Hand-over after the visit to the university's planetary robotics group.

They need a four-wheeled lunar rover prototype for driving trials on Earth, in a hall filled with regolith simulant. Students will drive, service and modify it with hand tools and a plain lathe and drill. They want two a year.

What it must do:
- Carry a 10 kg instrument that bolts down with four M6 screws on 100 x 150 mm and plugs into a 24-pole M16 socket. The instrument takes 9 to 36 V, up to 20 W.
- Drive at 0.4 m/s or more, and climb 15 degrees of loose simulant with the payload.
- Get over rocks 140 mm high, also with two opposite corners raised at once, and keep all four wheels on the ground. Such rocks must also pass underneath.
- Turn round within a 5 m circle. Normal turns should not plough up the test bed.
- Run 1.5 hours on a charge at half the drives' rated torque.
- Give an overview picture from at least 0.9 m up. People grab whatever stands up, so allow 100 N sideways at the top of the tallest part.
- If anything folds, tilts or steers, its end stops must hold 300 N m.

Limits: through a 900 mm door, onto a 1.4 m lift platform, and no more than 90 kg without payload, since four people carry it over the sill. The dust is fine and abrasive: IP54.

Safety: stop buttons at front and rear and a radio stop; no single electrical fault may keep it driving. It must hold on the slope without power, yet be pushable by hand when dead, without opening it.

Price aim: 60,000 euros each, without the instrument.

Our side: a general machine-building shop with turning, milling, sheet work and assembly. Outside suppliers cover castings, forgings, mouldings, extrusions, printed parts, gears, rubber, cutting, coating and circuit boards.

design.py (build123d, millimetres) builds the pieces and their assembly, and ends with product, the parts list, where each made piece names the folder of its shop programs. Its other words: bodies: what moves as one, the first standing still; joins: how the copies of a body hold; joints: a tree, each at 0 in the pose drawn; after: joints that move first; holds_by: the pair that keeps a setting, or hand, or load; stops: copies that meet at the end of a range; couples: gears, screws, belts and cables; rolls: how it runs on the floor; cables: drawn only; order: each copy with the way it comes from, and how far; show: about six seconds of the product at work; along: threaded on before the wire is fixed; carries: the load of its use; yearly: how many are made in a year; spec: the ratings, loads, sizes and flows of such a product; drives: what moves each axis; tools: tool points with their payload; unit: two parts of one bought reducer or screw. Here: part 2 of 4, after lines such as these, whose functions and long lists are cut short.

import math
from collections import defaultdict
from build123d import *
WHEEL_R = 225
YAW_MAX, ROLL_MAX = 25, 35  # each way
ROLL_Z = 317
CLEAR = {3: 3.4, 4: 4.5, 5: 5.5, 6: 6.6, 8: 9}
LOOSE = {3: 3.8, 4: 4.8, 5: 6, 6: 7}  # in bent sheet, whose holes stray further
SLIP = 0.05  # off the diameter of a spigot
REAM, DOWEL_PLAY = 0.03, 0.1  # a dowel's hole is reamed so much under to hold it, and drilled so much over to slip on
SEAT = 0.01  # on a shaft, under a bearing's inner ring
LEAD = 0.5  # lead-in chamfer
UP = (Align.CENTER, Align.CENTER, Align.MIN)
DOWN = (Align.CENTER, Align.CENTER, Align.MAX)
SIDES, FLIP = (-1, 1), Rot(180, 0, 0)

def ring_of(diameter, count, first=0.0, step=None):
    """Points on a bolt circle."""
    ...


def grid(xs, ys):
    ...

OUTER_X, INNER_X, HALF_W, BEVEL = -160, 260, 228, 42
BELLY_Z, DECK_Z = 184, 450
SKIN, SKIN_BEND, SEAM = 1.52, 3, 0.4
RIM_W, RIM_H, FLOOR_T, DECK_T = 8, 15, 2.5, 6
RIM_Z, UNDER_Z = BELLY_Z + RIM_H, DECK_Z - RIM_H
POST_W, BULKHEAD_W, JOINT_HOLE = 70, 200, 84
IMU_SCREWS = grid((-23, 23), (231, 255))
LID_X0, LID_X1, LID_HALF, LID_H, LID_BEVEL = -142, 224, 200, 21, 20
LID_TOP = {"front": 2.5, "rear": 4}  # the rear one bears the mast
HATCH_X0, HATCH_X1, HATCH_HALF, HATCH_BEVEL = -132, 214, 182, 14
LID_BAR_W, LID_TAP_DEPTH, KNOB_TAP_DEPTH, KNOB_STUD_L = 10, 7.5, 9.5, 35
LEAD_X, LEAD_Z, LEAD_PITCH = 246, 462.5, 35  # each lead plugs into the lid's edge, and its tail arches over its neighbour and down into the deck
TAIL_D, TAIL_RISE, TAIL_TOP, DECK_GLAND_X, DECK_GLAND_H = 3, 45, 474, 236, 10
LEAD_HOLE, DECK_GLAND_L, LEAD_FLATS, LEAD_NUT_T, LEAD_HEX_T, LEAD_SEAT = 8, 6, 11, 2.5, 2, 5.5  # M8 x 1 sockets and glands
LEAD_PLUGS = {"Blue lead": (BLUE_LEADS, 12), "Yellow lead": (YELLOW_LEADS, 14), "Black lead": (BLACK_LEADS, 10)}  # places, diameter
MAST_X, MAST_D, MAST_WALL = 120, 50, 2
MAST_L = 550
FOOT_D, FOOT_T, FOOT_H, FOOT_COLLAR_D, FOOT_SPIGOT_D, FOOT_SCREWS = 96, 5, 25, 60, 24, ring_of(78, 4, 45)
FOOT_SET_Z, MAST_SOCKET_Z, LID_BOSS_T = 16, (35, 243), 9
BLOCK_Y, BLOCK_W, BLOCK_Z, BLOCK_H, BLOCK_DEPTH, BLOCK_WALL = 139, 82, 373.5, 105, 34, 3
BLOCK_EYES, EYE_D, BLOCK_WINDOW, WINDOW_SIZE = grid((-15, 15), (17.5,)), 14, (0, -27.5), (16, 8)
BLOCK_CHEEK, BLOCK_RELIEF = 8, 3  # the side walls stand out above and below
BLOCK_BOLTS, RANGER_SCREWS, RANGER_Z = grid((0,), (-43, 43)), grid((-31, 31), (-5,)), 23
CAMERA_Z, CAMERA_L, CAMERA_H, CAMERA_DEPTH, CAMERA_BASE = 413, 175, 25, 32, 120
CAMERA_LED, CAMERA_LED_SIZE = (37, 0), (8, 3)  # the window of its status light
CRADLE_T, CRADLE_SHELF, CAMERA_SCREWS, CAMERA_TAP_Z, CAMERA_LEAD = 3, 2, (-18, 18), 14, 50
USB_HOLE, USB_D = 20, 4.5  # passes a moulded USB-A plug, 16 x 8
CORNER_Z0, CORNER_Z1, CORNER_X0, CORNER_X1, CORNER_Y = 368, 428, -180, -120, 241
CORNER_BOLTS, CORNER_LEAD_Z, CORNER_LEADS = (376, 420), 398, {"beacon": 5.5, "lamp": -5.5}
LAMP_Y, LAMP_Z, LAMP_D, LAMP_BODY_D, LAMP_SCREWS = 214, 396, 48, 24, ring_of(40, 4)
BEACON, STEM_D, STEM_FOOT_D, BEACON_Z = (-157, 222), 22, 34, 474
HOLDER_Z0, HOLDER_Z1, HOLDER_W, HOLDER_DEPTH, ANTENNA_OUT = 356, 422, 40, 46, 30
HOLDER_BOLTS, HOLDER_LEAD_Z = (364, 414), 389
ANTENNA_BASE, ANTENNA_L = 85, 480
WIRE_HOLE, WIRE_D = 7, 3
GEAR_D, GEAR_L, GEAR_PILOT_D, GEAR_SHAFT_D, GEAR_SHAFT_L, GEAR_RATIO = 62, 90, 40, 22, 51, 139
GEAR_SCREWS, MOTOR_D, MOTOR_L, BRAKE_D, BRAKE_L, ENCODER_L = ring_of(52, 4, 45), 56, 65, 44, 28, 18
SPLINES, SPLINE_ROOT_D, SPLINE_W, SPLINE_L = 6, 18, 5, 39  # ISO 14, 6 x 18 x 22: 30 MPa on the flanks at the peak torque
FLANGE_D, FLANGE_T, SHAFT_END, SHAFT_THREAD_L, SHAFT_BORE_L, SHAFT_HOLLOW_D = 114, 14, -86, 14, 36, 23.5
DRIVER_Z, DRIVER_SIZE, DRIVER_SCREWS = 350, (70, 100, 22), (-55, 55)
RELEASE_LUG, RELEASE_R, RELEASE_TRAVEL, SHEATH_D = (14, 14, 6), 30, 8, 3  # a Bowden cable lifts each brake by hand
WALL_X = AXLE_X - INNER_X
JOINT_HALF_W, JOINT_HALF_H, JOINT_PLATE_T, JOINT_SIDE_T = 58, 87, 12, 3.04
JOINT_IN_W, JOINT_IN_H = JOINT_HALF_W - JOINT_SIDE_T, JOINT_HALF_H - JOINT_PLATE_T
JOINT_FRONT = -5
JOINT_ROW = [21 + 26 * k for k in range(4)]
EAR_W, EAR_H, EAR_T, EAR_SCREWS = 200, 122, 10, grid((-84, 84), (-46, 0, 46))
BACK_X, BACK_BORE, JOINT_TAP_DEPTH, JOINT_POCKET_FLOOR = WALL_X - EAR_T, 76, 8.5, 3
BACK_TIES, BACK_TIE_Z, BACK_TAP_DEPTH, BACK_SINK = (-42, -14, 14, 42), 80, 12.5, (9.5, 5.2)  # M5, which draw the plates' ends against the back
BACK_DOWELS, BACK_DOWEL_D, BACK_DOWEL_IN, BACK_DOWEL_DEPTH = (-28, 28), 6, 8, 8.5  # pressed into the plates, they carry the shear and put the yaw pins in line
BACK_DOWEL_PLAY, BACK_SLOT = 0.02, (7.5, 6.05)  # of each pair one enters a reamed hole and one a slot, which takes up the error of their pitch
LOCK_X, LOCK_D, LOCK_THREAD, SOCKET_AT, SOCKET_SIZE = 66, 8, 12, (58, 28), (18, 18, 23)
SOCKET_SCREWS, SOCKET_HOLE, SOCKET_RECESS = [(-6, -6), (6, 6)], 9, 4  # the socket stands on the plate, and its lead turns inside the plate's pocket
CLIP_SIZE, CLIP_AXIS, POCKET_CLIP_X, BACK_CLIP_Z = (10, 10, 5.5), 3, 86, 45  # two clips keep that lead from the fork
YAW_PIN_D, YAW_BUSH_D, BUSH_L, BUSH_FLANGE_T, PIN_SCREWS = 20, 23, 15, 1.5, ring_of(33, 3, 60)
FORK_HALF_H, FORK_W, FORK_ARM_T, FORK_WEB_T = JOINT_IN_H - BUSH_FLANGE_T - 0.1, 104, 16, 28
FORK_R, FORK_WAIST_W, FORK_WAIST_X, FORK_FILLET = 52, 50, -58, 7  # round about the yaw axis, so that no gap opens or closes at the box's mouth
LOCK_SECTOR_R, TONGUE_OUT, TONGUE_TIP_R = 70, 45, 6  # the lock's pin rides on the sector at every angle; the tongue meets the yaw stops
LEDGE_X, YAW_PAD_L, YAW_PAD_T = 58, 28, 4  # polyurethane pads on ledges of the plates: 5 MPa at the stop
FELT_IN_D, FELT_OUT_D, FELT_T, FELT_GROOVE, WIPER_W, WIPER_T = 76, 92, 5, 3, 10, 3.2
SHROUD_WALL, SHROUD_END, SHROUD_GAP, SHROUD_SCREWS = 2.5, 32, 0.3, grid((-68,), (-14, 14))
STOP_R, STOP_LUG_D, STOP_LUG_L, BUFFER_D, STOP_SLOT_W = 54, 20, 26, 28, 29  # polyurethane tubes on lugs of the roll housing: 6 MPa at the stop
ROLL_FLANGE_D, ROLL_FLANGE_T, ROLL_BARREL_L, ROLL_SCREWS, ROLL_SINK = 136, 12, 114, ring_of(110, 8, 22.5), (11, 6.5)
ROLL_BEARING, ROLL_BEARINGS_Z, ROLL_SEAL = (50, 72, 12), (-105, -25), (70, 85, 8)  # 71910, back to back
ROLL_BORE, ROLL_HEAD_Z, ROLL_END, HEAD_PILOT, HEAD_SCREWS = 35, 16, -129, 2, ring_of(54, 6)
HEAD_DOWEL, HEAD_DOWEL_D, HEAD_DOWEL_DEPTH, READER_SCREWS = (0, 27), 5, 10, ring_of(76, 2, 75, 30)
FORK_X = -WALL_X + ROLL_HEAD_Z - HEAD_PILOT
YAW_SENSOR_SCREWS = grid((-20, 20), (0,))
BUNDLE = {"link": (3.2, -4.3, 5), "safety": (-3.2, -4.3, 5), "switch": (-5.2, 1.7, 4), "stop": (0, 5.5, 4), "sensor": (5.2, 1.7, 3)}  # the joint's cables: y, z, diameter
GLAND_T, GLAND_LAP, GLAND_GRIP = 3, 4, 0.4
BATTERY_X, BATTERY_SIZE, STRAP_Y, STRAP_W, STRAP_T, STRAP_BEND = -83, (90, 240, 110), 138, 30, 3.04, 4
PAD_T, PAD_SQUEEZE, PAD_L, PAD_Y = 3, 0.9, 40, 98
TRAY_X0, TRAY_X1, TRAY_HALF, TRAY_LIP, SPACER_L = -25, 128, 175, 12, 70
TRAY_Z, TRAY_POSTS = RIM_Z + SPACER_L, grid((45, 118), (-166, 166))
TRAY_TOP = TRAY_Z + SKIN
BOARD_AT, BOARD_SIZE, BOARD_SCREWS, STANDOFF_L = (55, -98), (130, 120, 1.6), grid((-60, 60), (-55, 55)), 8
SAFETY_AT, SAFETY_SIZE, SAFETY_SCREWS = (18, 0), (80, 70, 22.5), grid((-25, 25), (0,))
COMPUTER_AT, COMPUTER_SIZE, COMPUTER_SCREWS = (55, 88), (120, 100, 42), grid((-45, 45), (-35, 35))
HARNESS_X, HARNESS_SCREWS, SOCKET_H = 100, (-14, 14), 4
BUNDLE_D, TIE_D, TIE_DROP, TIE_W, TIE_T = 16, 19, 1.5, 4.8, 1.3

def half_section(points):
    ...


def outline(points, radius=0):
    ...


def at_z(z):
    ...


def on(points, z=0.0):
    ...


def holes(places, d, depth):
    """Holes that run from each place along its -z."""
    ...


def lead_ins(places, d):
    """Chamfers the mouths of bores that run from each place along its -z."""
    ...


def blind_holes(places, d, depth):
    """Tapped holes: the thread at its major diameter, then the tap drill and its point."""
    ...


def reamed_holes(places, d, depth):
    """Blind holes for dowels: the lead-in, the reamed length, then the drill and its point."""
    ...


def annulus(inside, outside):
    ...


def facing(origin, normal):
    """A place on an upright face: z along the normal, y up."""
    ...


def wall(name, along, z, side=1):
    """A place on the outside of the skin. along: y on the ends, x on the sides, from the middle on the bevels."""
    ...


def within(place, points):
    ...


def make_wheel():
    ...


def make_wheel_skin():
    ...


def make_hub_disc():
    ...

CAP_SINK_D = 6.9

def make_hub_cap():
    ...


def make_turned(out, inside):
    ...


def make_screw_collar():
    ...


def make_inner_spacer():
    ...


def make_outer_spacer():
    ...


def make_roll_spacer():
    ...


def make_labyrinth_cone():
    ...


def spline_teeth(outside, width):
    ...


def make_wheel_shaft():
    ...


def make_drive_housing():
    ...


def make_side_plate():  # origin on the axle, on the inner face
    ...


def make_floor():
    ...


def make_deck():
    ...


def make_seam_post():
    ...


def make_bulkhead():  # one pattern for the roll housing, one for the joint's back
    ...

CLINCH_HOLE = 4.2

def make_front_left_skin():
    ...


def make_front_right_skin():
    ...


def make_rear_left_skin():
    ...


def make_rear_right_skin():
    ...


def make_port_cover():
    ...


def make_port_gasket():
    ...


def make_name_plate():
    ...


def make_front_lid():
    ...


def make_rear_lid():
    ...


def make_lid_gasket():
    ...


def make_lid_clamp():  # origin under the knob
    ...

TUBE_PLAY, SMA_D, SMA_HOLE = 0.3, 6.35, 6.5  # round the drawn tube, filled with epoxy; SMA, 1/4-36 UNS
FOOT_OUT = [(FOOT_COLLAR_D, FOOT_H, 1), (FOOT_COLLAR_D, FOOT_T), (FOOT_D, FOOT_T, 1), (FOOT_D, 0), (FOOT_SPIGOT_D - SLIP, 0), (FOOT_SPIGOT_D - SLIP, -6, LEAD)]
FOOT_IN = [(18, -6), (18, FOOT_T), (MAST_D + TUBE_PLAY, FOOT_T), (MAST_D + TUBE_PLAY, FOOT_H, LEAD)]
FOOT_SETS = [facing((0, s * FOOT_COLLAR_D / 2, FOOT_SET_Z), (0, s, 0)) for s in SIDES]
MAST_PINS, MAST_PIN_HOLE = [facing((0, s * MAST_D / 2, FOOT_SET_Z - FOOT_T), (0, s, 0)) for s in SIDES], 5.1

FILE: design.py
MAST_SOCKETS = [facing((-MAST_D / 2, 0, z), (-1, 0, 0)) for z in MAST_SOCKET_Z]
MAST_CAP = ([(MAST_D + 4, 8, 1), (MAST_D + 4, 0), (MAST_D - 2 * MAST_WALL - TUBE_PLAY, 0), (MAST_D - 2 * MAST_WALL - TUBE_PLAY, -15, 1)], [(16, -15), (16, 8)])


def make_mast_foot():
    with BuildPart() as foot:
        revolve(half_section(FOOT_OUT + FOOT_IN), Axis.Z)
        holes(on(FOOT_SCREWS, FOOT_T), CLEAR[5], FOOT_T)
        holes(FOOT_SETS, 5, 8)
    return foot.part


def make_mast():
    with BuildPart() as mast:
        Cylinder(MAST_D / 2, MAST_L, align=UP)
        Hole(MAST_D / 2 - MAST_WALL)
        holes(MAST_SOCKETS, SMA_HOLE, 2 * MAST_WALL)
        holes(MAST_PINS, MAST_PIN_HOLE, 2 * MAST_WALL)
    return mast.part


def make_mast_cap():
    return make_turned(*MAST_CAP)


# ================================================================ Printed mounts
INSERT_D, INSERT_L, STUD_INSERT_D, STUD_INSERT_L, PILOT_HOLE = 5, 8, 9, 10, 2.3


def make_sensor_block():  # z out from the skin
    with BuildPart() as block:
        Box(BLOCK_W, BLOCK_H, BLOCK_DEPTH, align=UP)
        chamfer(block.edges().filter_by(Axis.Z) + block.edges().group_by(Axis.Z)[-1], 1.5)
        with Locations(*grid((0,), (-BLOCK_H / 2, BLOCK_H / 2))):
            Box(BLOCK_W - 2 * BLOCK_CHEEK, 2 * BLOCK_RELIEF, BLOCK_DEPTH, align=UP, mode=Mode.SUBTRACT)
        Box(BLOCK_W - 2 * BLOCK_WALL, BLOCK_H - 2 * (BLOCK_RELIEF + BLOCK_WALL), BLOCK_DEPTH - BLOCK_WALL, align=UP, mode=Mode.SUBTRACT)
        with Locations(*BLOCK_BOLTS):
            Box(12, 11, BLOCK_DEPTH - BLOCK_WALL, align=UP)
        with Locations(*on(RANGER_SCREWS, RANGER_Z)):
            Cylinder(4, BLOCK_DEPTH - BLOCK_WALL - RANGER_Z, align=UP)
        holes(on(BLOCK_BOLTS, INSERT_L + 2), INSERT_D, INSERT_L + 2)
        holes(on(RANGER_SCREWS, RANGER_Z + 9), PILOT_HOLE, 9)
        holes(on(BLOCK_EYES, BLOCK_DEPTH), EYE_D + 0.6, BLOCK_WALL)
        with Locations(Pos(*BLOCK_WINDOW, BLOCK_DEPTH)):
            Box(WINDOW_SIZE[0] + 0.6, WINDOW_SIZE[1] + 0.6, BLOCK_WALL, align=DOWN, mode=Mode.SUBTRACT)
    return block.part


CAMERA_TAPS = [Pos(x, -CAMERA_H / 2, CAMERA_TAP_Z) * Rot(90, 0, 0) for x in CAMERA_SCREWS]  # in the camera's underside
CRADLE_SCREWS = [Pos(0, -CRADLE_SHELF, CRADLE_T) * p for p in CAMERA_TAPS]


def make_camera_cradle():  # z out from the skin; the camera stands on its lower wall
    length, play = 2 * BLOCK_Y - BLOCK_W - 1, 0.6
    with BuildPart() as cradle:
        Box(length, CAMERA_H + 2 * CRADLE_SHELF, CAMERA_DEPTH - 4, align=UP)
        with BuildSketch(Plane.XY.offset(CRADLE_T)):
            with Locations((0, play / 2)):
                RectangleRounded(CAMERA_L + play, CAMERA_H + play, 6)
        extrude(amount=CAMERA_DEPTH, mode=Mode.SUBTRACT)
        with Locations(*on(grid(CAMERA_SCREWS, (0,)), CRADLE_T)):
            CounterSinkHole(CLEAR[3] / 2, CAP_SINK_D / 2, CRADLE_T, 90)
        holes(CRADLE_SCREWS, LOOSE[3], CRADLE_SHELF)
        holes([Pos(-CAMERA_LEAD, 0, CRADLE_T)], USB_HOLE + 3.6, CRADLE_T)
    return cradle.part


def lamp_place(side):
    return facing((CORNER_X0, side * LAMP_Y, LAMP_Z), (-1, 0, 0))


def corner_bracket(side):  # in the body's frame
    plan = [(CORNER_X0, HALF_W - BEVEL), (OUTER_X, HALF_W - BEVEL), (CORNER_X1, CORNER_X1 - OUTER_X + HALF_W - BEVEL), (CORNER_X1, CORNER_Y), (CORNER_X0, CORNER_Y)]
    top = Pos(BEACON[0], side * BEACON[1], CORNER_Z1)
    with BuildPart() as bracket:
        extrude(Pos(0, 0, CORNER_Z0) * outline([(x, side * y) for x, y in plan]), CORNER_Z1 - CORNER_Z0, dir=(0, 0, 1))
        fillet(bracket.edges().filter_by(Axis.Z).group_by(Axis.Y)[-(side > 0)], 3)
        with Locations(top):
            Cone(STEM_FOOT_D / 2, STEM_FOOT_D / 2 - 2, 5, align=UP)
            Cylinder(STEM_D / 2, BEACON_Z - CORNER_Z1, align=UP)
        with Locations(wall("outer bevel", 0, CORNER_LEAD_Z, side)):  # room for the leads
            Box(24, 26, 30, align=UP, mode=Mode.SUBTRACT)
        holes([wall("outer bevel", 0, z, side) * FLIP for z in CORNER_BOLTS], INSERT_D, INSERT_L + 2)
        holes([lamp_place(side)], LAMP_BODY_D + 0.6, 30)
        holes(within(lamp_place(side), LAMP_SCREWS), PILOT_HOLE, 9)
        holes([top * Pos(0, 0, BEACON_Z - CORNER_Z1)], STUD_INSERT_D, STUD_INSERT_L + 2)
        holes([top * Pos(0, 0, BEACON_Z - CORNER_Z1)], 7, BEACON_Z - CORNER_LEAD_Z)
    return bracket.part


def make_left_corner():
    return corner_bracket(-1)


def make_right_corner():
    return corner_bracket(1)


ANTENNA_SEAT = Pos(0, HOLDER_Z1 - HOLDER_LEAD_Z, ANTENNA_OUT) * Rot(-90, 0, 0)
HOLDER_TAPS = [(0, z - HOLDER_LEAD_Z) for z in HOLDER_BOLTS]


def make_antenna_holder():  # z out from the skin
    with BuildPart() as holder:
        with Locations((0, (HOLDER_Z0 + HOLDER_Z1) / 2 - HOLDER_LEAD_Z)):
            Box(HOLDER_W, HOLDER_Z1 - HOLDER_Z0, HOLDER_DEPTH, align=UP)
        chamfer(holder.edges().group_by(Axis.Z)[-1], 1.5)
        Box(HOLDER_W - 8, 34, HOLDER_DEPTH - 4, align=UP, mode=Mode.SUBTRACT)
        holes(on(HOLDER_TAPS, INSERT_L + 2), INSERT_D, INSERT_L + 2)
        holes([ANTENNA_SEAT], STUD_INSERT_D, 20)
    return holder.part


SADDLE_Z = ROLL_Z - TRAY_TOP


def make_harness_post():  # an open saddle, to which the joint's cables are tied
    with BuildPart() as post:
        with BuildSketch(Plane.YZ):
            add(outline([(-20, 0), (20, 0), (20, 12), (14, SADDLE_Z - 2), (-14, SADDLE_Z - 2), (-20, 12)]))
            with Locations((0, SADDLE_Z)):
                Circle(BUNDLE_D / 2, mode=Mode.SUBTRACT)
        extrude(amount=5, both=True)
        with BuildSketch(Plane.YZ):  # the tie's tunnel
            with Locations((0, SADDLE_Z - TIE_DROP)):
                Circle(TIE_D / 2 + TIE_T + 0.7)
                Circle(TIE_D / 2, mode=Mode.SUBTRACT)
        extrude(amount=TIE_W / 2 + 0.4, both=True, mode=Mode.SUBTRACT)
        holes(on(grid((0,), HARNESS_SCREWS), 10), PILOT_HOLE, 10)
    return post.part


# ================================================================ Battery strap and tray
STRAP_TOP = BELLY_Z + FLOOR_T + BATTERY_SIZE[2] + PAD_T - PAD_SQUEEZE
STRAP_HALF, STRAP_END, TRAY_BEND = BATTERY_SIZE[1] / 2 + 2, STRAP_Y + 8, 2


def bent_section(points, thickness, radius):
    """A strip along a line of points, with its bends."""
    with BuildSketch() as strip:
        with BuildLine():
            FilletPolyline(*points, radius=radius + thickness / 2)
        trace(line_width=thickness)
    return strip.sketch


def make_battery_strap():
    middle = STRAP_T / 2
    right = [(STRAP_HALF + middle, STRAP_TOP + middle), (STRAP_HALF + middle, RIM_Z + middle), (STRAP_END, RIM_Z + middle)]
    with BuildPart() as strap:
        extrude(Plane.YZ * bent_section([(-y, z) for y, z in right[::-1]] + right, STRAP_T, STRAP_BEND), STRAP_W / 2, both=True)
        holes(on(grid((0,), (-STRAP_Y, STRAP_Y)), RIM_Z + STRAP_T), LOOSE[4], STRAP_T)
    return strap.part


def make_battery_pad():
    with BuildPart() as pad:
        with BuildSketch():
            RectangleRounded(STRAP_W, PAD_L, 3)
        extrude(amount=PAD_T)
    return pad.part


def moved(points, to):
    return [(x + to[0], y + to[1]) for x, y in points]


def make_tray():
    ends = [(TRAY_X0 + SKIN / 2, SKIN - TRAY_LIP), (TRAY_X0 + SKIN / 2, SKIN / 2), (TRAY_X1 - SKIN / 2, SKIN / 2), (TRAY_X1 - SKIN / 2, SKIN - TRAY_LIP)]
    with BuildPart() as tray:
        extrude(Plane.XZ * bent_section(ends, SKIN, TRAY_BEND), TRAY_HALF, both=True)
        holes(on(TRAY_POSTS + moved(COMPUTER_SCREWS, COMPUTER_AT) + moved(SAFETY_SCREWS, SAFETY_AT), SKIN), LOOSE[4], SKIN)
        holes(on(moved(BOARD_SCREWS, BOARD_AT), SKIN), CLINCH_HOLE, SKIN)
        holes(on(grid((HARNESS_X,), HARNESS_SCREWS), SKIN), CLEAR[3], SKIN)
    return tray.part


def make_power_board():
    with BuildPart() as board:
        with BuildSketch():
            Rectangle(*BOARD_SIZE[:2])
            with Locations(*BOARD_SCREWS):
                Circle(1.6, mode=Mode.SUBTRACT)
        extrude(amount=BOARD_SIZE[2])
    return board.part


# ================================================================ Central joint
ROLL_GROOVE = (75, ROLL_BEARINGS_Z[1] + ROLL_BEARING[2], ROLL_BEARINGS_Z[1] + ROLL_BEARING[2] + 2.65)  # DIN 472, 72 x 2.5
ROLL_SEAL_Z, ROLL_STOPS = ROLL_FLANGE_T - ROLL_SEAL[2], ring_of(2 * STOP_R, 2, 90)
ROLL_HOUSING_OUT = [(ROLL_FLANGE_D, ROLL_FLANGE_T, 1), (ROLL_FLANGE_D, 0), (JOINT_HOLE - SLIP, 0), (JOINT_HOLE - SLIP, -12), (JOINT_HOLE - 1, -13), (JOINT_HOLE - 1, -ROLL_BARREL_L, LEAD)]
ROLL_HOUSING_IN = [(67, -ROLL_BARREL_L), (67, ROLL_BEARINGS_Z[0]), (ROLL_BEARING[1], ROLL_BEARINGS_Z[0]), (ROLL_BEARING[1], ROLL_GROOVE[1]), ROLL_GROOVE[:2], ROLL_GROOVE[::2],
                   (ROLL_BEARING[1], ROLL_GROOVE[2]), (ROLL_BEARING[1], ROLL_SEAL_Z, 1), (ROLL_SEAL[1], ROLL_SEAL_Z), (ROLL_SEAL[1], ROLL_FLANGE_T, LEAD)]
READER_TAPS = [p * FLIP for p in on(READER_SCREWS, -ROLL_BARREL_L)]


def make_roll_housing():  # z out from the front body's inner end
    with BuildPart() as housing:
        revolve(half_section(ROLL_HOUSING_OUT + ROLL_HOUSING_IN), Axis.Z)
        with Locations(*on(ROLL_STOPS, ROLL_FLANGE_T)):
            Cylinder(STOP_LUG_D / 2, STOP_LUG_L, align=UP)
        holes(on(ROLL_SCREWS, ROLL_FLANGE_T), CLEAR[6], ROLL_FLANGE_T)
        holes(on(ROLL_SCREWS, ROLL_FLANGE_T), *ROLL_SINK)
        blind_holes(READER_TAPS, 3, 6)
    return housing.part


ROLL_NUT_D, ROLL_NUT_L, NUT_NOTCH_W, NUT_NOTCH_DEPTH, NUT_NOTCH_L = 62, 16, 7, 2.5, 6
ROLL_NUT_Z, MAGNET_SEAT_D, MAGNET_RING_T, HEAD_TAP_DEPTH = ROLL_BEARINGS_Z[0] - ROLL_NUT_L, 45, 8, 16
NUT_LOCK_Z, MAGNET_SCREWS, MAGNET_TAP_DEPTH = 4, ring_of(56, 2, 135), 6  # the lock screws stand outside the housing, between the notches
NUT_LOCKS = [facing((x, y, NUT_LOCK_Z), (x, y, 0)) for x, y in ring_of(ROLL_NUT_D, 2, 45)]
MAGNET_TAPS = [p * FLIP for p in on(MAGNET_SCREWS)]
ROLL_SHAFT_OUT = [(ROLL_SEAL[0] - SLIP, ROLL_HEAD_Z, LEAD), (ROLL_SEAL[0] - SLIP, -8, 1), (56, -8), (56, ROLL_GROOVE[1]), (ROLL_BEARING[0] + SEAT, ROLL_GROOVE[1]),
                  (ROLL_BEARING[0] + SEAT, ROLL_NUT_Z + 1, 1), (MAGNET_SEAT_D - SLIP, ROLL_NUT_Z + 1), (MAGNET_SEAT_D - SLIP, ROLL_END, LEAD)]
ROLL_SHAFT_IN = [(ROLL_BORE, ROLL_END, 1), (ROLL_BORE, ROLL_HEAD_Z, 1)]


def make_roll_shaft():
    with BuildPart() as shaft:
        revolve(half_section(ROLL_SHAFT_OUT + ROLL_SHAFT_IN), Axis.Z)
        blind_holes(on(HEAD_SCREWS, ROLL_HEAD_Z), 6, HEAD_TAP_DEPTH)
        holes(on([HEAD_DOWEL], ROLL_HEAD_Z), HEAD_DOWEL_D - REAM, HEAD_DOWEL_DEPTH)
        holes(on([HEAD_DOWEL], ROLL_HEAD_Z), HEAD_DOWEL_D - 0.3, HEAD_DOWEL_DEPTH + 1)
    return shaft.part


ROLL_NUT = [(57, ROLL_NUT_L), (ROLL_NUT_D, ROLL_NUT_L - 2), (ROLL_NUT_D, 0, LEAD)], [(ROLL_BEARING[0], 0), (ROLL_BEARING[0], ROLL_NUT_L)]


def nut_notches():
    with BuildSketch() as notches:
        with PolarLocations(ROLL_NUT_D / 2 - NUT_NOTCH_DEPTH + NUT_NOTCH_W, 4):
            SlotOverall(2 * NUT_NOTCH_W, NUT_NOTCH_W)
    return notches.sketch


def make_roll_nut():  # M50 x 1.5, slim enough to turn inside the housing; drawn home on the inner rings with 50 N m, and locked by two screws
    with BuildPart() as nut:
        revolve(half_section(ROLL_NUT[0] + ROLL_NUT[1]), Axis.Z)
        extrude(nut_notches(), NUT_NOTCH_L, mode=Mode.SUBTRACT)
        holes(NUT_LOCKS, 4, 8)
        blind_holes(MAGNET_TAPS, 3, MAGNET_TAP_DEPTH)
    return nut.part


def stop_slot(middle):
    """The way of a buffer about the origin, which ends where the buffer meets it at full roll."""
    half = ROLL_MAX - math.degrees((STOP_SLOT_W - BUFFER_D) / 2 / STOP_R)
    with BuildSketch() as slot:
        SlotArc(Edge.make_circle(STOP_R, start_angle=middle - half, end_angle=middle + half), STOP_SLOT_W)
    return slot.sketch


FORK_BACK = facing((FORK_X, 0, 0), (-1, 0, 0))
FORK_INSIDE = FORK_HALF_H - FORK_ARM_T
ROLL_SLOT_DEPTH = 25


def flank(along, out):
    """A point of the fork, measured along and out from the middle of the joint's box at full lock."""
    turn = math.radians(YAW_MAX)
    return along * math.cos(turn) + out * math.sin(turn), out * math.cos(turn) - along * math.sin(turn)


def fork_plan():
    waist, tip_x = FORK_WAIST_W / 2, (TONGUE_OUT - TONGUE_TIP_R) / math.sin(math.radians(YAW_MAX))
    slope, neck = (FORK_WAIST_X, waist), (-math.sqrt(FORK_R**2 - waist**2), waist)
    corner, root = (flank(math.sqrt(LOCK_SECTOR_R**2 - out**2), out) for out in (FORK_R, TONGUE_OUT))
    tip = flank(tip_x * math.cos(math.radians(YAW_MAX)), TONGUE_OUT)
    with BuildSketch() as plan:
        with BuildLine():
            Polyline((FORK_X, 0), (FORK_X, FORK_W / 2), (FORK_X + FORK_WEB_T, FORK_W / 2), slope, neck)
            RadiusArc(neck, flank(0, FORK_R), FORK_R)
            Line(flank(0, FORK_R), corner)
            RadiusArc(corner, root, LOCK_SECTOR_R)
            Line(root, tip)
            RadiusArc(tip, (tip_x + TONGUE_TIP_R, 0), TONGUE_TIP_R)
            mirror(about=Plane.XZ)
        make_face()
        fillet([v for v in plan.vertices() if any(math.dist((v.X, abs(v.Y)), p) < 0.01 for p in (slope, neck, root))], FORK_FILLET)
    return plan.sketch


def fork_opening(gap=0.0):
    """The room between the fork's arms, seen from the side; gap comes off it at the web and under the upper arm."""
    with BuildSketch(Plane.XZ) as opening:
        with Locations((FORK_X + FORK_WEB_T + gap + 150, -gap / 2)):
            RectangleRounded(300, 2 * FORK_INSIDE - gap, 10)
    return opening.sketch


def make_fork():
    with BuildPart() as fork:
        extrude(fork_plan(), FORK_HALF_H, both=True)
        extrude(fork_opening(), 2 * FORK_R, both=True, mode=Mode.SUBTRACT)
        extrude(FORK_BACK * (stop_slot(90) + stop_slot(270)), ROLL_SLOT_DEPTH, dir=(1, 0, 0), mode=Mode.SUBTRACT)
        holes([Pos(0, 0, FORK_HALF_H)], YAW_BUSH_D, 2 * FORK_HALF_H)
        holes([Pos(LOCK_X, 0, FORK_HALF_H)], LOCK_D + 0.2, FORK_ARM_T)
        holes(on(YAW_SENSOR_SCREWS, FORK_HALF_H), 3, FORK_ARM_T)
        holes(on(SHROUD_SCREWS + YAW_SENSOR_SCREWS, -FORK_INSIDE), CLEAR[4], FORK_ARM_T)  # those under the sensor pass its screws' driver
        holes([FORK_BACK], ROLL_SEAL[0], HEAD_PILOT)
        holes([FORK_BACK], ROLL_BORE, FORK_WEB_T)
        lead_ins([FORK_BACK], ROLL_SEAL[0])
        lead_ins([Pos(0, 0, FORK_HALF_H), Pos(0, 0, -FORK_HALF_H) * FLIP], YAW_BUSH_D)
        holes(within(FORK_BACK, HEAD_SCREWS), CLEAR[6], FORK_WEB_T)
        holes(within(FORK_BACK, [HEAD_DOWEL]), HEAD_DOWEL_D + DOWEL_PLAY, FORK_WEB_T)
    return fork.part


def make_fork_shroud():  # closes the fork's sides and covers the lower bush
    plan, floor_x = fork_plan(), FORK_X + FORK_WEB_T + 11
    with BuildPart() as shroud:
        extrude(plan, FORK_INSIDE, both=True)
        with BuildSketch(Plane.XY.offset(SHROUD_WALL - FORK_INSIDE)) as inside:
            add(plan)
            offset(amount=-SHROUD_WALL)
        extrude(amount=2 * FORK_INSIDE, mode=Mode.SUBTRACT)
        extrude(split(inside.sketch, Plane.YZ.offset(floor_x), Keep.BOTTOM, mode=Mode.PRIVATE), SHROUD_WALL, dir=(0, 0, -1), mode=Mode.SUBTRACT)
        extrude(fork_opening(SHROUD_GAP), 2 * FORK_R, both=True, mode=Mode.INTERSECT)
        split(bisect_by=Plane.YZ.offset(SHROUD_END), keep=Keep.BOTTOM)
        with Locations(*on(SHROUD_SCREWS, -FORK_INSIDE)):
            Cylinder(6, INSERT_L + 5, align=UP)
        holes(on(SHROUD_SCREWS, INSERT_L + 2 - FORK_INSIDE), INSERT_D, INSERT_L + 2)
    return shroud.part


JOINT_TAPS = [facing((x, s * JOINT_IN_W, JOINT_PLATE_T / 2), (0, s, 0)) for s in SIDES for x in JOINT_ROW]
END_TAPS, END_DOWELS = ([facing((BACK_X, y, z), (1, 0, 0)) for y in ys] for ys, z in ((BACK_TIES, BACK_TIE_Z - JOINT_IN_H), (BACK_DOWELS, JOINT_PLATE_T / 2)))
LEDGE_Y, LEDGE_H, FELT_SEAT = TONGUE_OUT + YAW_PAD_T, JOINT_IN_H - FORK_INSIDE, (FELT_IN_D - 0.4, FELT_OUT_D + 0.4)


def joint_ledges():
    with BuildSketch() as ledges:
        with Locations(*[((LEDGE_X + BACK_X) / 2, s * (LEDGE_Y + JOINT_IN_W) / 2) for s in SIDES]):
            Rectangle(BACK_X - LEDGE_X, JOINT_IN_W - LEDGE_Y)
    return ledges.sketch


def joint_pockets():
    with BuildSketch() as pockets:
        with Locations(*grid((75,), (-SOCKET_AT[1], SOCKET_AT[1]))):
            RectangleRounded(62, 26, 7)
    return pockets.sketch

def joint_plate(top):  # z out from the inner face
    with BuildPart() as plate:
        with BuildSketch():
            with BuildLine():
                side = Polyline((0, JOINT_IN_W), (BACK_X, JOINT_IN_W), (BACK_X, -JOINT_IN_W), (0, -JOINT_IN_W))
                ThreePointArc(side @ 1, (-JOINT_IN_W, 0), side @ 0)
            make_face()
        extrude(amount=JOINT_PLATE_T, dir=(0, 0, 1))
        extrude(joint_ledges(), LEDGE_H, dir=(0, 0, -1))
        extrude(annulus(*FELT_SEAT), FELT_GROOVE, dir=(0, 0, 1), mode=Mode.SUBTRACT)
        # In both plates the pockets open downward, and so hold no sand
        extrude(Pos(0, 0, 0 if top else JOINT_POCKET_FLOOR) * joint_pockets(), JOINT_PLATE_T - JOINT_POCKET_FLOOR, dir=(0, 0, 1), mode=Mode.SUBTRACT)
        holes([Pos(0, 0, JOINT_PLATE_T)], YAW_PIN_D, JOINT_PLATE_T)
        holes(on(PIN_SCREWS, JOINT_PLATE_T), 4, JOINT_PLATE_T)
        if top:
            holes(on([(LOCK_X, 0)], JOINT_PLATE_T), LOCK_THREAD, JOINT_PLATE_T)
            holes(on([SOCKET_AT], JOINT_PLATE_T), SOCKET_HOLE, JOINT_PLATE_T)
            holes(on(moved(SOCKET_SCREWS, SOCKET_AT), JOINT_PLATE_T), CLEAR[3], JOINT_PLATE_T)
        lead_ins([Pos(0, 0, JOINT_PLATE_T)], YAW_PIN_D)
        blind_holes(JOINT_TAPS, 4, JOINT_TAP_DEPTH)
        blind_holes(END_TAPS, 5, BACK_TAP_DEPTH)
        reamed_holes(END_DOWELS, BACK_DOWEL_D - REAM, BACK_DOWEL_DEPTH)
    return plate.part


def make_yaw_felt():  # keeps dust from the bush and its thrust face
    with BuildPart() as felt:
        extrude(annulus(FELT_IN_D, FELT_OUT_D), FELT_T)
    return felt.part


def make_yaw_wiper():  # wipes the fork at the box's mouth
    with BuildPart() as wiper:
        Box(WIPER_W, 2 * JOINT_IN_H - 1, WIPER_T, align=UP)
    return wiper.part


def make_joint_top():
    return joint_plate(True)


def make_joint_bottom():
    return joint_plate(False)


EAR_FILLET = 3.5
JOINT_SIDE_SCREWS = grid(JOINT_ROW, (-JOINT_IN_H - JOINT_PLATE_T / 2, JOINT_IN_H + JOINT_PLATE_T / 2))


def make_joint_side():
    with BuildPart() as plate:
        with BuildSketch():
            with Locations(((JOINT_FRONT + WALL_X) / 2, 0)):
                RectangleRounded(WALL_X - JOINT_FRONT, 2 * JOINT_HALF_H, 1)
            with Locations((WALL_X, 0)):
                RectangleRounded(2 * EAR_T + 0.6, EAR_H + 2 * EAR_FILLET + 1, 0.5, mode=Mode.SUBTRACT)
            with Locations(*JOINT_SIDE_SCREWS):
                Circle(LOOSE[4] / 2, mode=Mode.SUBTRACT)
        extrude(amount=JOINT_SIDE_T)
    return plate.part


BACK_SCREWS, BACK_SPIGOT_L = grid(BACK_TIES, (-BACK_TIE_Z, BACK_TIE_Z)), 6
BACK_PINS, BACK_SLOTS = ([(y, s * (JOINT_IN_H + JOINT_PLATE_T / 2)) for s in SIDES] for y in BACK_DOWELS)


def back_slots():
    with BuildSketch() as slots:
        with Locations(*BACK_SLOTS):
            SlotOverall(*BACK_SLOT)
    return slots.sketch


def make_joint_back():  # z out from the rear body's inner end
    with BuildPart() as back:
        with BuildSketch() as cross:
            RectangleRounded(EAR_W, EAR_H, 3)
            Rectangle(2 * JOINT_IN_W, 2 * JOINT_HALF_H)
            fillet([v for v in cross.vertices() if abs(abs(v.Y) - EAR_H / 2) < 0.1 and abs(v.X) < JOINT_HALF_W], EAR_FILLET)
        extrude(amount=EAR_T)
        Cylinder((JOINT_HOLE - SLIP) / 2, BACK_SPIGOT_L, align=DOWN)
        chamfer(back.edges().group_by(Axis.Z)[0], LEAD)
        holes([Pos(0, 0, EAR_T)], BACK_BORE, EAR_T + BACK_SPIGOT_L)
        holes(on(EAR_SCREWS, EAR_T), CLEAR[6], EAR_T)
        holes(on(BACK_SCREWS, EAR_T), CLEAR[5], EAR_T)
        holes([p * FLIP for p in on(BACK_SCREWS)], *BACK_SINK)
        holes(on(BACK_PINS, EAR_T), BACK_DOWEL_D + BACK_DOWEL_PLAY, EAR_T)
        extrude(back_slots(), EAR_T, mode=Mode.SUBTRACT)
        chamfer([e for e in back.edges().group_by(Axis.Z)[-1] if any(math.dist(tuple(e @ 0.5)[:2], p) < BACK_DOWEL_D for p in BACK_PINS + BACK_SLOTS)], LEAD)
    return back.part


def cable_gland(bore):
    """A rubber disc that covers a bore and grips the joint's cables."""
    with BuildPart() as gland:
        with BuildSketch():
            Circle(bore / 2 + GLAND_LAP)
            for y, z, d in BUNDLE.values():
                with Locations((-y, z)):
                    Circle((d - GLAND_GRIP) / 2, mode=Mode.SUBTRACT)
        extrude(amount=GLAND_T)
    return gland.part


def make_fork_gland():
    return cable_gland(ROLL_BORE)


def make_back_gland():
    return cable_gland(BACK_BORE)


PIN_L, PIN_HEAD_D, PIN_HEAD_T, MAGNET_SIZE = JOINT_HALF_H - FORK_INSIDE - 1, 44, 4, (6, 3)
PIN_OUT = [(PIN_HEAD_D, PIN_HEAD_T, LEAD), (PIN_HEAD_D, 0), (YAW_PIN_D - SLIP, 0), (YAW_PIN_D - SLIP, -PIN_L, 1)]
PIN_IN = [(MAGNET_SIZE[0] + 0.1, -PIN_L), (MAGNET_SIZE[0] + 0.1, MAGNET_SIZE[1] - PIN_L), (0, MAGNET_SIZE[1] - PIN_L), (0, PIN_HEAD_T)]


def make_yaw_pin():
    with BuildPart() as pin:
        revolve(half_section(PIN_OUT + PIN_IN), Axis.Z)
        holes(on(PIN_SCREWS, PIN_HEAD_T), CLEAR[4], PIN_HEAD_T)
    return pin.part


# ================================================================ Bought pieces
def make_screw(kind, d, length):
    """ISO 4762 cap, ISO 7380 button, ISO 10642 countersunk and ISO 4026 set screws, and pan-head tapping screws."""
    head = {3: 5.5, 4: 7, 5: 8.5, 6: 10, 8: 13}.get(d)
    key = {3: 2.5, 4: 3, 5: 4, 6: 5, 8: 6}.get(d, 2) * (1 if kind == "ISO4762" else 0.6 if kind == "ISO4026" else 0.8)
    tip = [(d, -length, 0.12 * d), (0, -length)]
    points, top = {"ISO4762": ([(head, d, d / 10), (head, 0), (d, 0)], d),
                   "ISO7380": ([(0.77 * d, 0.55 * d), (1.73 * d, 0.22 * d), (1.9 * d, 0.08 * d), (1.9 * d, 0), (d, 0)], 0.55 * d),
                   "ISO10642": ([(2.24 * d, 0), (d, -0.62 * d)], 0),
                   "ISO4026": ([(d, 0)], 0),
                   "TAPPING": ([(3.6, 2.4), (5.5, 1.4), (5.5, 0), (d, 0)], 2.4)}[kind]
    with BuildPart() as screw:
        revolve(half_section([(0, top), *points, *tip]), Axis.Z)
        with BuildSketch(Plane.XY.offset(top)):
            RegularPolygon(key / 2, 6, major_radius=False)
        extrude(amount=-0.4 * d, mode=Mode.SUBTRACT)
    return screw.part


def make_round(*points):
    return make_turned(list(points), [])


def make_ring(bore, outside, width, z=0.0):
    return make_round((bore, z), (outside, z), (outside, z + width), (bore, z + width))


def make_dowel(d, length):
    return make_round((0, 0), (d, 0, d / 10), (d, length, d / 10), (0, length))


def make_inner_ring(bore, outside, width):
    return make_ring(bore, bore + 0.33 * (outside - bore), width)


def make_outer_ring(bore, outside, width):
    seal, land = bore + 0.33 * (outside - bore) + 0.1, bore + 0.72 * (outside - bore)
    return make_round((seal, 0.5), (land, 0.5), (land, 0), (outside, 0, 0.3), (outside, width, 0.3), (land, width), (land, width - 0.5), (seal, width - 0.5))


def make_lip_seal(shaft, seat, width):
    bore, outside = shaft - 0.6, seat + 0.2  # as it is before fitting
    return make_round((bore + 3, width), (outside, width), (outside, 0), (outside - 3, 0), (outside - 3, width - 1.5), (bore + 4, width - 1.5), (bore + 3, 1), (bore, 1), (bore, 2))


def make_circlip(bore, outside, width):
    with BuildPart() as clip:
        add(make_ring(bore, outside, width))
        with Locations((outside / 2, 0)):
            Box(outside - bore + 4, 10, 3 * width, mode=Mode.SUBTRACT)
    return clip.part


def make_lock_nut(bore, outside, width):
    with BuildPart() as nut:
        add(make_round((bore, 0), (outside, 0), (outside, width - 2), (bore + 7, width), (bore, width)))
        with PolarLocations(outside / 2, 4):
            Box(4, 5, 2 * width, mode=Mode.SUBTRACT)
    return nut.part


def make_o_ring(bore, cord):
    with BuildPart() as ring:
        Torus((bore + cord) / 2, cord / 2)
    return ring.part


# The gearmotor: z out from its mounting face.
MOTOR_Z, BRAKE_Z, ENCODER_Z = -GEAR_L - MOTOR_L, -GEAR_L - MOTOR_L - BRAKE_L, -GEAR_L - MOTOR_L - BRAKE_L - ENCODER_L
MOTOR_PLUGS = {"motor": (MOTOR_Z + 12, MOTOR_D / 2, 13), "brake": (BRAKE_Z + 14, BRAKE_D / 2, 7), "encoder": (ENCODER_Z + 9, 20, 9)}  # z, radius, height


def plugged(points, name):
    """A can of the gearmotor with its socket on top."""
    z, r, height = MOTOR_PLUGS[name]
    with BuildPart() as can:
        revolve(half_section(points), Axis.Z)
        with Locations((0, r + height / 2 - 1, z)):
            Box(14, height + 2, 10)
    return can.part


def make_gearbox_case():
    with BuildPart() as case:
        revolve(half_section([(GEAR_SHAFT_D + 0.1, 5), (GEAR_PILOT_D - 0.03, 5, LEAD), (GEAR_PILOT_D - 0.03, 0), (GEAR_D, 0), (GEAR_D, -GEAR_L), (12, -GEAR_L), (12, 8 - GEAR_L),
                              (50, 8 - GEAR_L), (50, -16), (GEAR_SHAFT_D + 0.1, -16)]), Axis.Z)
        holes(on(GEAR_SCREWS), 5, 11)
    return case.part


def make_gearbox_output():
    with BuildPart() as output:
        revolve(half_section([(0, GEAR_SHAFT_L), (GEAR_SHAFT_D, GEAR_SHAFT_L, 2), (GEAR_SHAFT_D, -16.1), (48, -16.1), (48, -78), (11.4, -78), (11.4, -60), (0, -60)]), Axis.Z)
        with BuildSketch(Plane.XY.offset(GEAR_SHAFT_L)):
            add(annulus(SPLINE_ROOT_D, GEAR_SHAFT_D + 1))
            add(spline_teeth(GEAR_SHAFT_D + 2, SPLINE_W), mode=Mode.SUBTRACT)
        extrude(amount=-SPLINE_L, mode=Mode.SUBTRACT)
    return output.part


def make_motor_stator():
    return plugged([(8.1, -GEAR_L), (MOTOR_D, -GEAR_L), (MOTOR_D, MOTOR_Z, 1), (8.1, MOTOR_Z), (8.1, MOTOR_Z + 8), (31, MOTOR_Z + 8), (31, -GEAR_L - 8), (8.1, -GEAR_L - 8)], "motor")


def make_motor_rotor():
    disc = BRAKE_Z + 18
    return make_round((0, -61), (11, -61), (11, 9 - GEAR_L), (8, 9 - GEAR_L), (8, -GEAR_L - 8.1), (30, -GEAR_L - 8.1), (30, MOTOR_Z + 8.1), (8, MOTOR_Z + 8.1),
                      (8, disc + 3), (36, disc + 3), (36, disc), (8, disc), (8, ENCODER_Z + 6), (0, ENCODER_Z + 6))


RELEASE_Z = BRAKE_Z + 4


def make_brake():
    disc = BRAKE_Z + 18
    with BuildPart() as brake:
        add(plugged([(9, MOTOR_Z), (BRAKE_D, MOTOR_Z), (BRAKE_D, BRAKE_Z), (9, BRAKE_Z), (9, disc - 0.2), (38, disc - 0.2), (38, disc + 3.2), (9, disc + 3.2)], "brake"))
        with Locations((0, RELEASE_R - 3, RELEASE_Z)):  # the hand release, with the seat of its sheath
            Box(*RELEASE_LUG)
    return brake.part


def make_encoder():
    return plugged([(9, BRAKE_Z), (40, BRAKE_Z), (40, ENCODER_Z, 1), (0, ENCODER_Z), (0, ENCODER_Z + 5), (9, ENCODER_Z + 5)], "encoder")


def make_box(size, sockets=(), taps=(), d=4, radius=3):
    """A cased unit on z = 0, with sockets on top and tapped holes underneath."""
    with BuildPart() as unit:
        with BuildSketch():
            RectangleRounded(*size[:2], radius)
        extrude(amount=size[2])
        if sockets:
            with Locations(*on(sockets, size[2])):
                Box(10, 9, SOCKET_H, align=UP)
        if taps:
            holes(on(taps, 10), d, 10)
    return unit.part


DRIVER_AT = Pos(0, DRIVER_Z - WHEEL_R) * Rot(0, 180, 0)
DRIVER_INPUTS, DRIVER_OUTPUTS, OUTPUT_Z = {"supply": (-22, 30), "bus": (0, 15), "enable": (22, 40)}, {"motor": 12, "brake": 26, "encoder": -24}, 14


def make_motor_driver():
    with BuildPart() as driver:
        add(make_box(DRIVER_SIZE, DRIVER_INPUTS.values()))
        with Locations(*on(grid(DRIVER_OUTPUTS.values(), (-DRIVER_SIZE[1] / 2,)), OUTPUT_Z)):
            Box(10, 2 * SOCKET_H, 9)
        Box(DRIVER_SIZE[0], DRIVER_SIZE[1] + 20, 3, align=UP)
        holes(on(grid((0,), DRIVER_SCREWS), 3), CLEAR[4], 3)
    return driver.part


PORTS = grid([-48 + 16 * k for k in range(7)], (-34, 0, 34))
BATTERY_PLUG = (28, -90)
IMU_Z = sum(z for _, z in IMU_SCREWS) / len(IMU_SCREWS)
IMU_TAPS = [(y, z - IMU_Z) for y, z in IMU_SCREWS]


def make_camera():
    with BuildPart() as camera:
        add(make_box((CAMERA_L, CAMERA_H, CAMERA_DEPTH), radius=6))
        holes(CAMERA_TAPS, 3, 8)
        chamfer(camera.edges().group_by(Axis.Z)[-1], 1)
        holes(on(grid((-CAMERA_BASE / 2, CAMERA_BASE / 2), (0,)), CAMERA_DEPTH), 20, 2)
        with BuildSketch(Plane.XY.offset(CAMERA_DEPTH)):
            with Locations(CAMERA_LED):
                SlotOverall(*CAMERA_LED_SIZE)
        extrude(amount=-0.6, mode=Mode.SUBTRACT)
    return camera.part


def make_range_sensor():
    with BuildPart() as sensor:
        with Locations((0, -4)):
            Box(70, 66, 2, align=DOWN)
        with Locations((0, 0, -2)):
            Box(20, 12, 5, align=DOWN)
        with Locations(*BLOCK_EYES):
            Cylinder(EYE_D / 2, 9, align=UP)
        with Locations(BLOCK_WINDOW):
            Box(*WINDOW_SIZE, 9, align=UP)
        holes(on(RANGER_SCREWS), CLEAR[3], 2)
    return sensor.part


def make_lamp():
    with BuildPart() as lamp:
        revolve(half_section([(0, 3), (LAMP_D, 3, 0.5), (LAMP_D, 0), (LAMP_BODY_D, 0), (LAMP_BODY_D, -14), (0, -14)]), Axis.Z)
        holes(on(LAMP_SCREWS, 3), CLEAR[3], 3)
    return lamp.part


def make_dome(d, rise):
    with BuildPart() as dome:
        with BuildSketch(Plane.XZ):
            with BuildLine():
                Polyline((0, rise), (0, 0), (d / 2, 0))
                TangentArc((0, rise), (d / 2, 0), tangent=(1, 0))
            make_face()
        revolve(axis=Axis.Z)
    return dome.part


def make_beacon():
    return make_round((0, 38), (33, 38, 1.5), (33, 17), (38, 16), (38, 4), (32, 0), (8, 0), (8, -9), (0, -9))


def make_knob():
    with BuildPart() as knob:
        revolve(half_section([(0, 24), (20, 24), (35, 21), (35, 16), (16, 13), (15, 0), (5, 0), (5, -KNOB_STUD_L), (0, -KNOB_STUD_L)]), Axis.Z)
        with PolarLocations(19, 5):
            Cylinder(6.5, 30, align=UP, mode=Mode.SUBTRACT)
    return knob.part


def make_marker():
    with BuildPart() as marker:
        Cone(6, 4, 7, align=UP)
        with Locations((0, 0, 14.5)):
            Sphere(9.5)
    return marker.part


TAIL_OUT = 8  # from a plug's axis to where its tail leaves it


def make_elbow_lead(d):
    """A moulded plug that snaps into its socket along -z; its tail leaves sideways and upward."""
    reach = LEAD_X - LID_X1 - LEAD_SEAT
    with BuildPart() as plug:
        revolve(half_section([(0, reach + 5), (d - 4, reach + 5, 1.5), (d, reach - 6), (d, 0, 1.5), (4.6, 0), (4.6, -4), (5.4, -4.2), (5.4, -4.8), (4.6, -6), (0, -6)]), Axis.Z)
        with Locations(Pos(0, 0, reach) * Rot(0, 0, -TAIL_RISE) * Rot(0, -90, 0)):
            Cone(3.5, TAIL_D / 2 + 0.5, TAIL_OUT, align=UP)
    return plug.part


def make_lid_socket():  # it is screwed in until its key stands right, and its nut locks it there
    with BuildPart() as socket:
        with BuildSketch(Plane.XY.offset(LEAD_SEAT)):
            RegularPolygon(LEAD_FLATS / 2, 6, major_radius=False)
        extrude(amount=-LEAD_HEX_T)
        with Locations((0, 0, LEAD_SEAT)):
            Cylinder(LEAD_HOLE / 2, LEAD_SEAT + LID_X1 - HATCH_X1, align=DOWN)
        revolve(half_section([(d, LEAD_SEAT + z) for d, z in ((0, 0), (4.7, 0), (4.7, -3.95), (5.5, -4.15), (5.5, -6.5), (0, -6.5))]), Axis.Z, mode=Mode.SUBTRACT)
    return socket.part


def make_deck_gland():
    with BuildPart() as gland:
        revolve(half_section([(0, DECK_GLAND_H), (10.5, DECK_GLAND_H, 2), (10.5, 4), (LEAD_HOLE, 4), (LEAD_HOLE, -DECK_GLAND_L), (0, -DECK_GLAND_L)]), Axis.Z)
        for z, height in ((0, LEAD_NUT_T), (3.5, 4)):  # body and cap nut
            with BuildSketch(Plane.XY.offset(z)):
                RegularPolygon(LEAD_FLATS / 2, 6, major_radius=False)
            extrude(amount=height)
        Hole(TAIL_D / 2)
    return gland.part


def make_grommet(hole, bore):
    return make_round((bore, 1.5), (hole + 3, 1.5, LEAD), (hole + 3, 0), (hole, 0), (hole, -SKIN), (hole + 1.5, -SKIN), (hole, -SKIN - 1.5), (bore, -SKIN - 1.5))


PANEL_THREAD_L, PANEL_BODY_L, BREAKER_SIZE, BREAKER_BUSH_D, BREAKER_BUSH_L = 11, 22, (19, 40, 42), 12, 9


def make_panel_part(head_d, head_h):
    """A socket or button with an M16 x 1 thread, which goes into its hole along -z."""
    return make_round((0, head_h), (head_d, head_h, 1), (head_d, 0), (16, 0), (16, -PANEL_THREAD_L), (14, -PANEL_THREAD_L), (14, -PANEL_BODY_L), (0, -PANEL_BODY_L))


def make_breaker():  # z from the back of the panel
    with BuildPart() as breaker:
        Box(*BREAKER_SIZE, align=DOWN)
        revolve(half_section([(0, 28), (7, 28, 1.5), (5, BREAKER_BUSH_L), (BREAKER_BUSH_D, BREAKER_BUSH_L), (BREAKER_BUSH_D, 0), (0, 0)]), Axis.Z)
    return breaker.part


def make_charge_socket():
    with BuildPart() as socket:
        add(make_panel_part(19, 6))
        with Locations((0, 0, 6)):  # its lid, which a spring in the hinge shuts
            Cylinder(11, 3, align=UP)
        with Locations((0, 11, 2)):
            Box(10, 6, 7, align=UP)
    return socket.part


RELEASE_ROD_D, RELEASE_HEAD_T = 8, 6


def make_release_case():
    with BuildPart() as case:
        add(make_panel_part(20, RELEASE_HEAD_T))
        holes([at_z(RELEASE_HEAD_T)], RELEASE_ROD_D + 0.1, PANEL_BODY_L + 2)
    return case.part


def make_release_knob():
    return make_round((0, 30), (32, 30, 3), (32, 22, 2), (14, 20), (14, RELEASE_HEAD_T), (RELEASE_ROD_D, RELEASE_HEAD_T), (RELEASE_ROD_D, 5 - PANEL_BODY_L), (0, 5 - PANEL_BODY_L))


def make_cable_tie():
    with BuildPart() as tie:
        with BuildSketch(Plane.YZ):
            Circle(TIE_D / 2 + TIE_T)
            with Locations((0, TIE_D / 2 + 2.5)):
                Rectangle(6, 4)
            Circle(TIE_D / 2, mode=Mode.SUBTRACT)
        extrude(amount=TIE_W / 2, both=True)
    return tie.part


def make_toggle():
    with BuildPart() as switch:
        revolve(half_section([(0, 14.7), (3.2, 13.5), (2.7, 5), (6, 5), (6, -LID_TOP["rear"]), (0, -LID_TOP["rear"])]), Axis.Z)
        with Locations((0, 0, -LID_TOP["rear"])):
            Box(13, 12, 10, align=DOWN)
    return switch.part


def make_panel_nut(d, flats, height):
    with BuildPart() as nut:
        with BuildSketch():
            RegularPolygon(flats / 2, 6, major_radius=False)
            Circle(d / 2, mode=Mode.SUBTRACT)
        extrude(amount=height)
    return nut.part


def make_spacer_post():
    with BuildPart() as post:
        with BuildSketch():
            RegularPolygon(3.5, 6, major_radius=False)
        extrude(amount=SPACER_L)
        Cylinder(2, 7, align=DOWN)
        holes([Pos(0, 0, SPACER_L)], 4, 10)
    return post.part


def make_yaw_sensor():
    with BuildPart() as sensor:
        with BuildSketch():
            SlotOverall(50, 14)
        extrude(amount=3)
        Cylinder(14, 11, align=UP)
        holes(on(YAW_SENSOR_SCREWS, 3), CLEAR[3], 3)
    return sensor.part


def make_read_head():  # z from the end of the roll housing, into the body
    with BuildPart() as head:
        with Locations((0, 36.5)):
            Box(27, 6.6, 3, align=UP)
        with Locations((0, 35.5)):
            Box(12, 7, 15, align=UP)
        with Locations(*READER_SCREWS):
            Cylinder(3.4, 3, align=UP)
        holes(on(READER_SCREWS, 3), CLEAR[3], 3)
    return head.part


def make_service_socket():
    with BuildPart() as socket:
        add(make_box(SOCKET_SIZE, taps=SOCKET_SCREWS, d=3, radius=2))
        holes([at_z(SOCKET_RECESS)], SOCKET_HOLE, SOCKET_RECESS)
    return socket.part


def make_cable_clip():  # its lead runs along x
    with BuildPart() as clip:
        Box(*CLIP_SIZE[:2], 1, align=UP)
        Box(CLIP_SIZE[0], WIRE_D + 2, CLIP_SIZE[2], align=UP)
        with Locations(at_z(CLIP_AXIS) * Rot(0, 90, 0)):
            Cylinder(WIRE_D / 2, CLIP_SIZE[0], mode=Mode.SUBTRACT)
        with Locations(at_z(CLIP_AXIS)):
            Box(CLIP_SIZE[0], WIRE_D - 1, CLIP_SIZE[2], align=UP, mode=Mode.SUBTRACT)
    return clip.part


def make_magnet_ring():
    with BuildPart() as ring:
        add(make_ring(MAGNET_SEAT_D, ROLL_NUT_D, MAGNET_RING_T))
        holes(on(MAGNET_SCREWS, MAGNET_RING_T), CLEAR[3], MAGNET_RING_T)
    return ring.part


def make_antenna_base():
    return make_round((0, 40), (13.1, 40), (13.1, ANTENNA_BASE), (16, ANTENNA_BASE), (16, 20), (13, 19), (13, 14), (18, 13), (18, 0), (8, 0), (8, -9), (0, -9))


def make_antenna_rod():
    return make_round((0, ANTENNA_L), (14, ANTENNA_L, 3), (14, 312), (13, 310), (13, 40), (0, 40))


LOCK_TRAVEL = 8


def screw(kind, d, length):
    return {"bought": f"{kind} {'M' * (kind != 'TAPPING')}{d}x{length}", "finish": "stainless steel"}, lambda: make_screw(kind, d, length)


def unit(name, finish, grams, maker, **more):
    return {"bought": name, "finish": finish, "grams": grams, **more}, maker


def standard(name, maker):
    return {"bought": name}, maker


def thread(male, d, pitch, z0, z1, points=((0, 0),)):
    return [{"male": male, "d": d, "pitch": pitch, "from": [x, y, z0], "to": [x, y, z1]} for x, y in points]


def panel_nut(name, d, pitch, flats, height, grams):
    return unit(f"panel nut {name}", "stainless steel", grams, lambda: make_panel_nut(d, flats, height), threads=thread(False, d, pitch, 0, height))


def panel_part(name, finish, grams, head_d, head_h):
    return unit(name, finish, grams, lambda: make_panel_part(head_d, head_h), threads=thread(True, 16, 1, 0, -PANEL_THREAD_L))


def lead_plug(piece, use, finish, grams):
    return unit(f"moulded elbow plug with {use} lead", finish, grams, lambda: make_elbow_lead(LEAD_PLUGS[piece][1]), material="TPU")


def made(maker, material, finish, **more):
    return {"folder": maker.__name__[5:], "material": material, "finish": finish, **more}, maker


BAR, SHEET, STRONG, STAINLESS = "aluminium 6061-T6", "aluminium 5052-H32", "aluminium 7075-T6", "stainless steel 303"
CLEAR_ANODISED, HARD_ANODISED, WARM, BLACK = "anodised aluminium", "hard anodised aluminium", "#c2ad98 anodised aluminium", "black plastic"
GEARMOTOR = "brushless motor 24 V 180 W 0.48 N m with planetary gearbox 139:1, splined shaft ISO 14 6x18x22, spring-applied brake 0.4 N m with hand release, and encoder"
WHEEL_BALLS, ROLL_BALLS = "ball bearing 6006-2RS 30x55x13", "angular contact ball bearing 71910 50x72x12, matched for light preload"
LAMP, CAMERA, ANTENNA = "LED spot lamp 24 V 3 W", "stereo camera 175 mm with captive USB lead, 5 V 2 W", "rod antenna 868 MHz with stud base"
WIFI_ANTENNA, PLUNGER = "rod antenna 2.4 and 5 GHz, 6 dBi, with stud base", "indexing plunger M12 with rest position, 8 mm pin"
RELEASE = "sealed pull knob M16 with rest position, for two Bowden cables, with two normally closed contacts 30 V 1 A"
LID_SOCKET = "keyed snap-in panel socket M8x1, 4 poles, positionable, with lock nut"

PIECES = {
    "Wheel": made(make_wheel, BAR, CLEAR_ANODISED),
    "Wheel skin": made(make_wheel_skin, SHEET, CLEAR_ANODISED),
    "Hub disc": made(make_hub_disc, BAR, CLEAR_ANODISED),
    "Hub cap": made(make_hub_cap, BAR, CLEAR_ANODISED),
    "Screw collar": made(make_screw_collar, STAINLESS, "stainless steel"),
    "Wheel shaft": made(make_wheel_shaft, STRONG, HARD_ANODISED, threads=thread(True, 30, 1.5, SHAFT_END, SHAFT_END + SHAFT_THREAD_L)),
    "Labyrinth cone": made(make_labyrinth_cone, BAR, CLEAR_ANODISED),
    "Drive housing": made(make_drive_housing, BAR, CLEAR_ANODISED),
    "Inner spacer": made(make_inner_spacer, BAR, "aluminium"),
    "Outer spacer": made(make_outer_spacer, BAR, "aluminium"),
    "Side plate": made(make_side_plate, BAR, CLEAR_ANODISED),
    "Floor": made(make_floor, BAR, CLEAR_ANODISED),
    "Deck": made(make_deck, BAR, CLEAR_ANODISED),
    "Seam post": made(make_seam_post, BAR, CLEAR_ANODISED),
    "Bulkhead": made(make_bulkhead, BAR, CLEAR_ANODISED),
    "Front left skin": made(make_front_left_skin, SHEET, WARM),
    "Front right skin": made(make_front_right_skin, SHEET, WARM),
    "Rear left skin": made(make_rear_left_skin, SHEET, WARM),
    "Rear right skin": made(make_rear_right_skin, SHEET, WARM),
    "Port cover": made(make_port_cover, SHEET, CLEAR_ANODISED),
    "Port gasket": made(make_port_gasket, "foam", "black rubber"),
    "Name plate": made(make_name_plate, SHEET, WARM),
    "Front lid": made(make_front_lid, BAR, CLEAR_ANODISED),
    "Rear lid": made(make_rear_lid, BAR, CLEAR_ANODISED),
    "Lid gasket": made(make_lid_gasket, "foam", "black rubber"),
    "Lid clamp": made(make_lid_clamp, BAR, CLEAR_ANODISED),
    "Mast foot": made(make_mast_foot, BAR, CLEAR_ANODISED),
    "Mast": made(make_mast, BAR, CLEAR_ANODISED),
    "Mast cap": made(make_mast_cap, BAR, CLEAR_ANODISED),
    "Sensor block": made(make_sensor_block, "PA12", BLACK),
    "Camera cradle": made(make_camera_cradle, "PA12", BLACK),
    "Left corner": made(make_left_corner, "PA12", BLACK),
    "Right corner": made(make_right_corner, "PA12", BLACK),
    "Antenna holder": made(make_antenna_holder, "PA12", BLACK),
    "Harness post": made(make_harness_post, "PA12", BLACK),
    "Battery strap": made(make_battery_strap, SHEET, "aluminium"),
    "Battery pad": made(make_battery_pad, "foam", "black rubber"),
    "Tray": made(make_tray, SHEET, "aluminium"),
    "Power board": made(make_power_board, "FR4", "green plastic"),
    "Roll housing": made(make_roll_housing, BAR, CLEAR_ANODISED),
    "Roll shaft": made(make_roll_shaft, STRONG, HARD_ANODISED, threads=thread(True, 50, 1.5, ROLL_NUT_Z + 1, ROLL_BEARINGS_Z[0] + 1)),
    "Roll spacer": made(make_roll_spacer, BAR, "aluminium"),
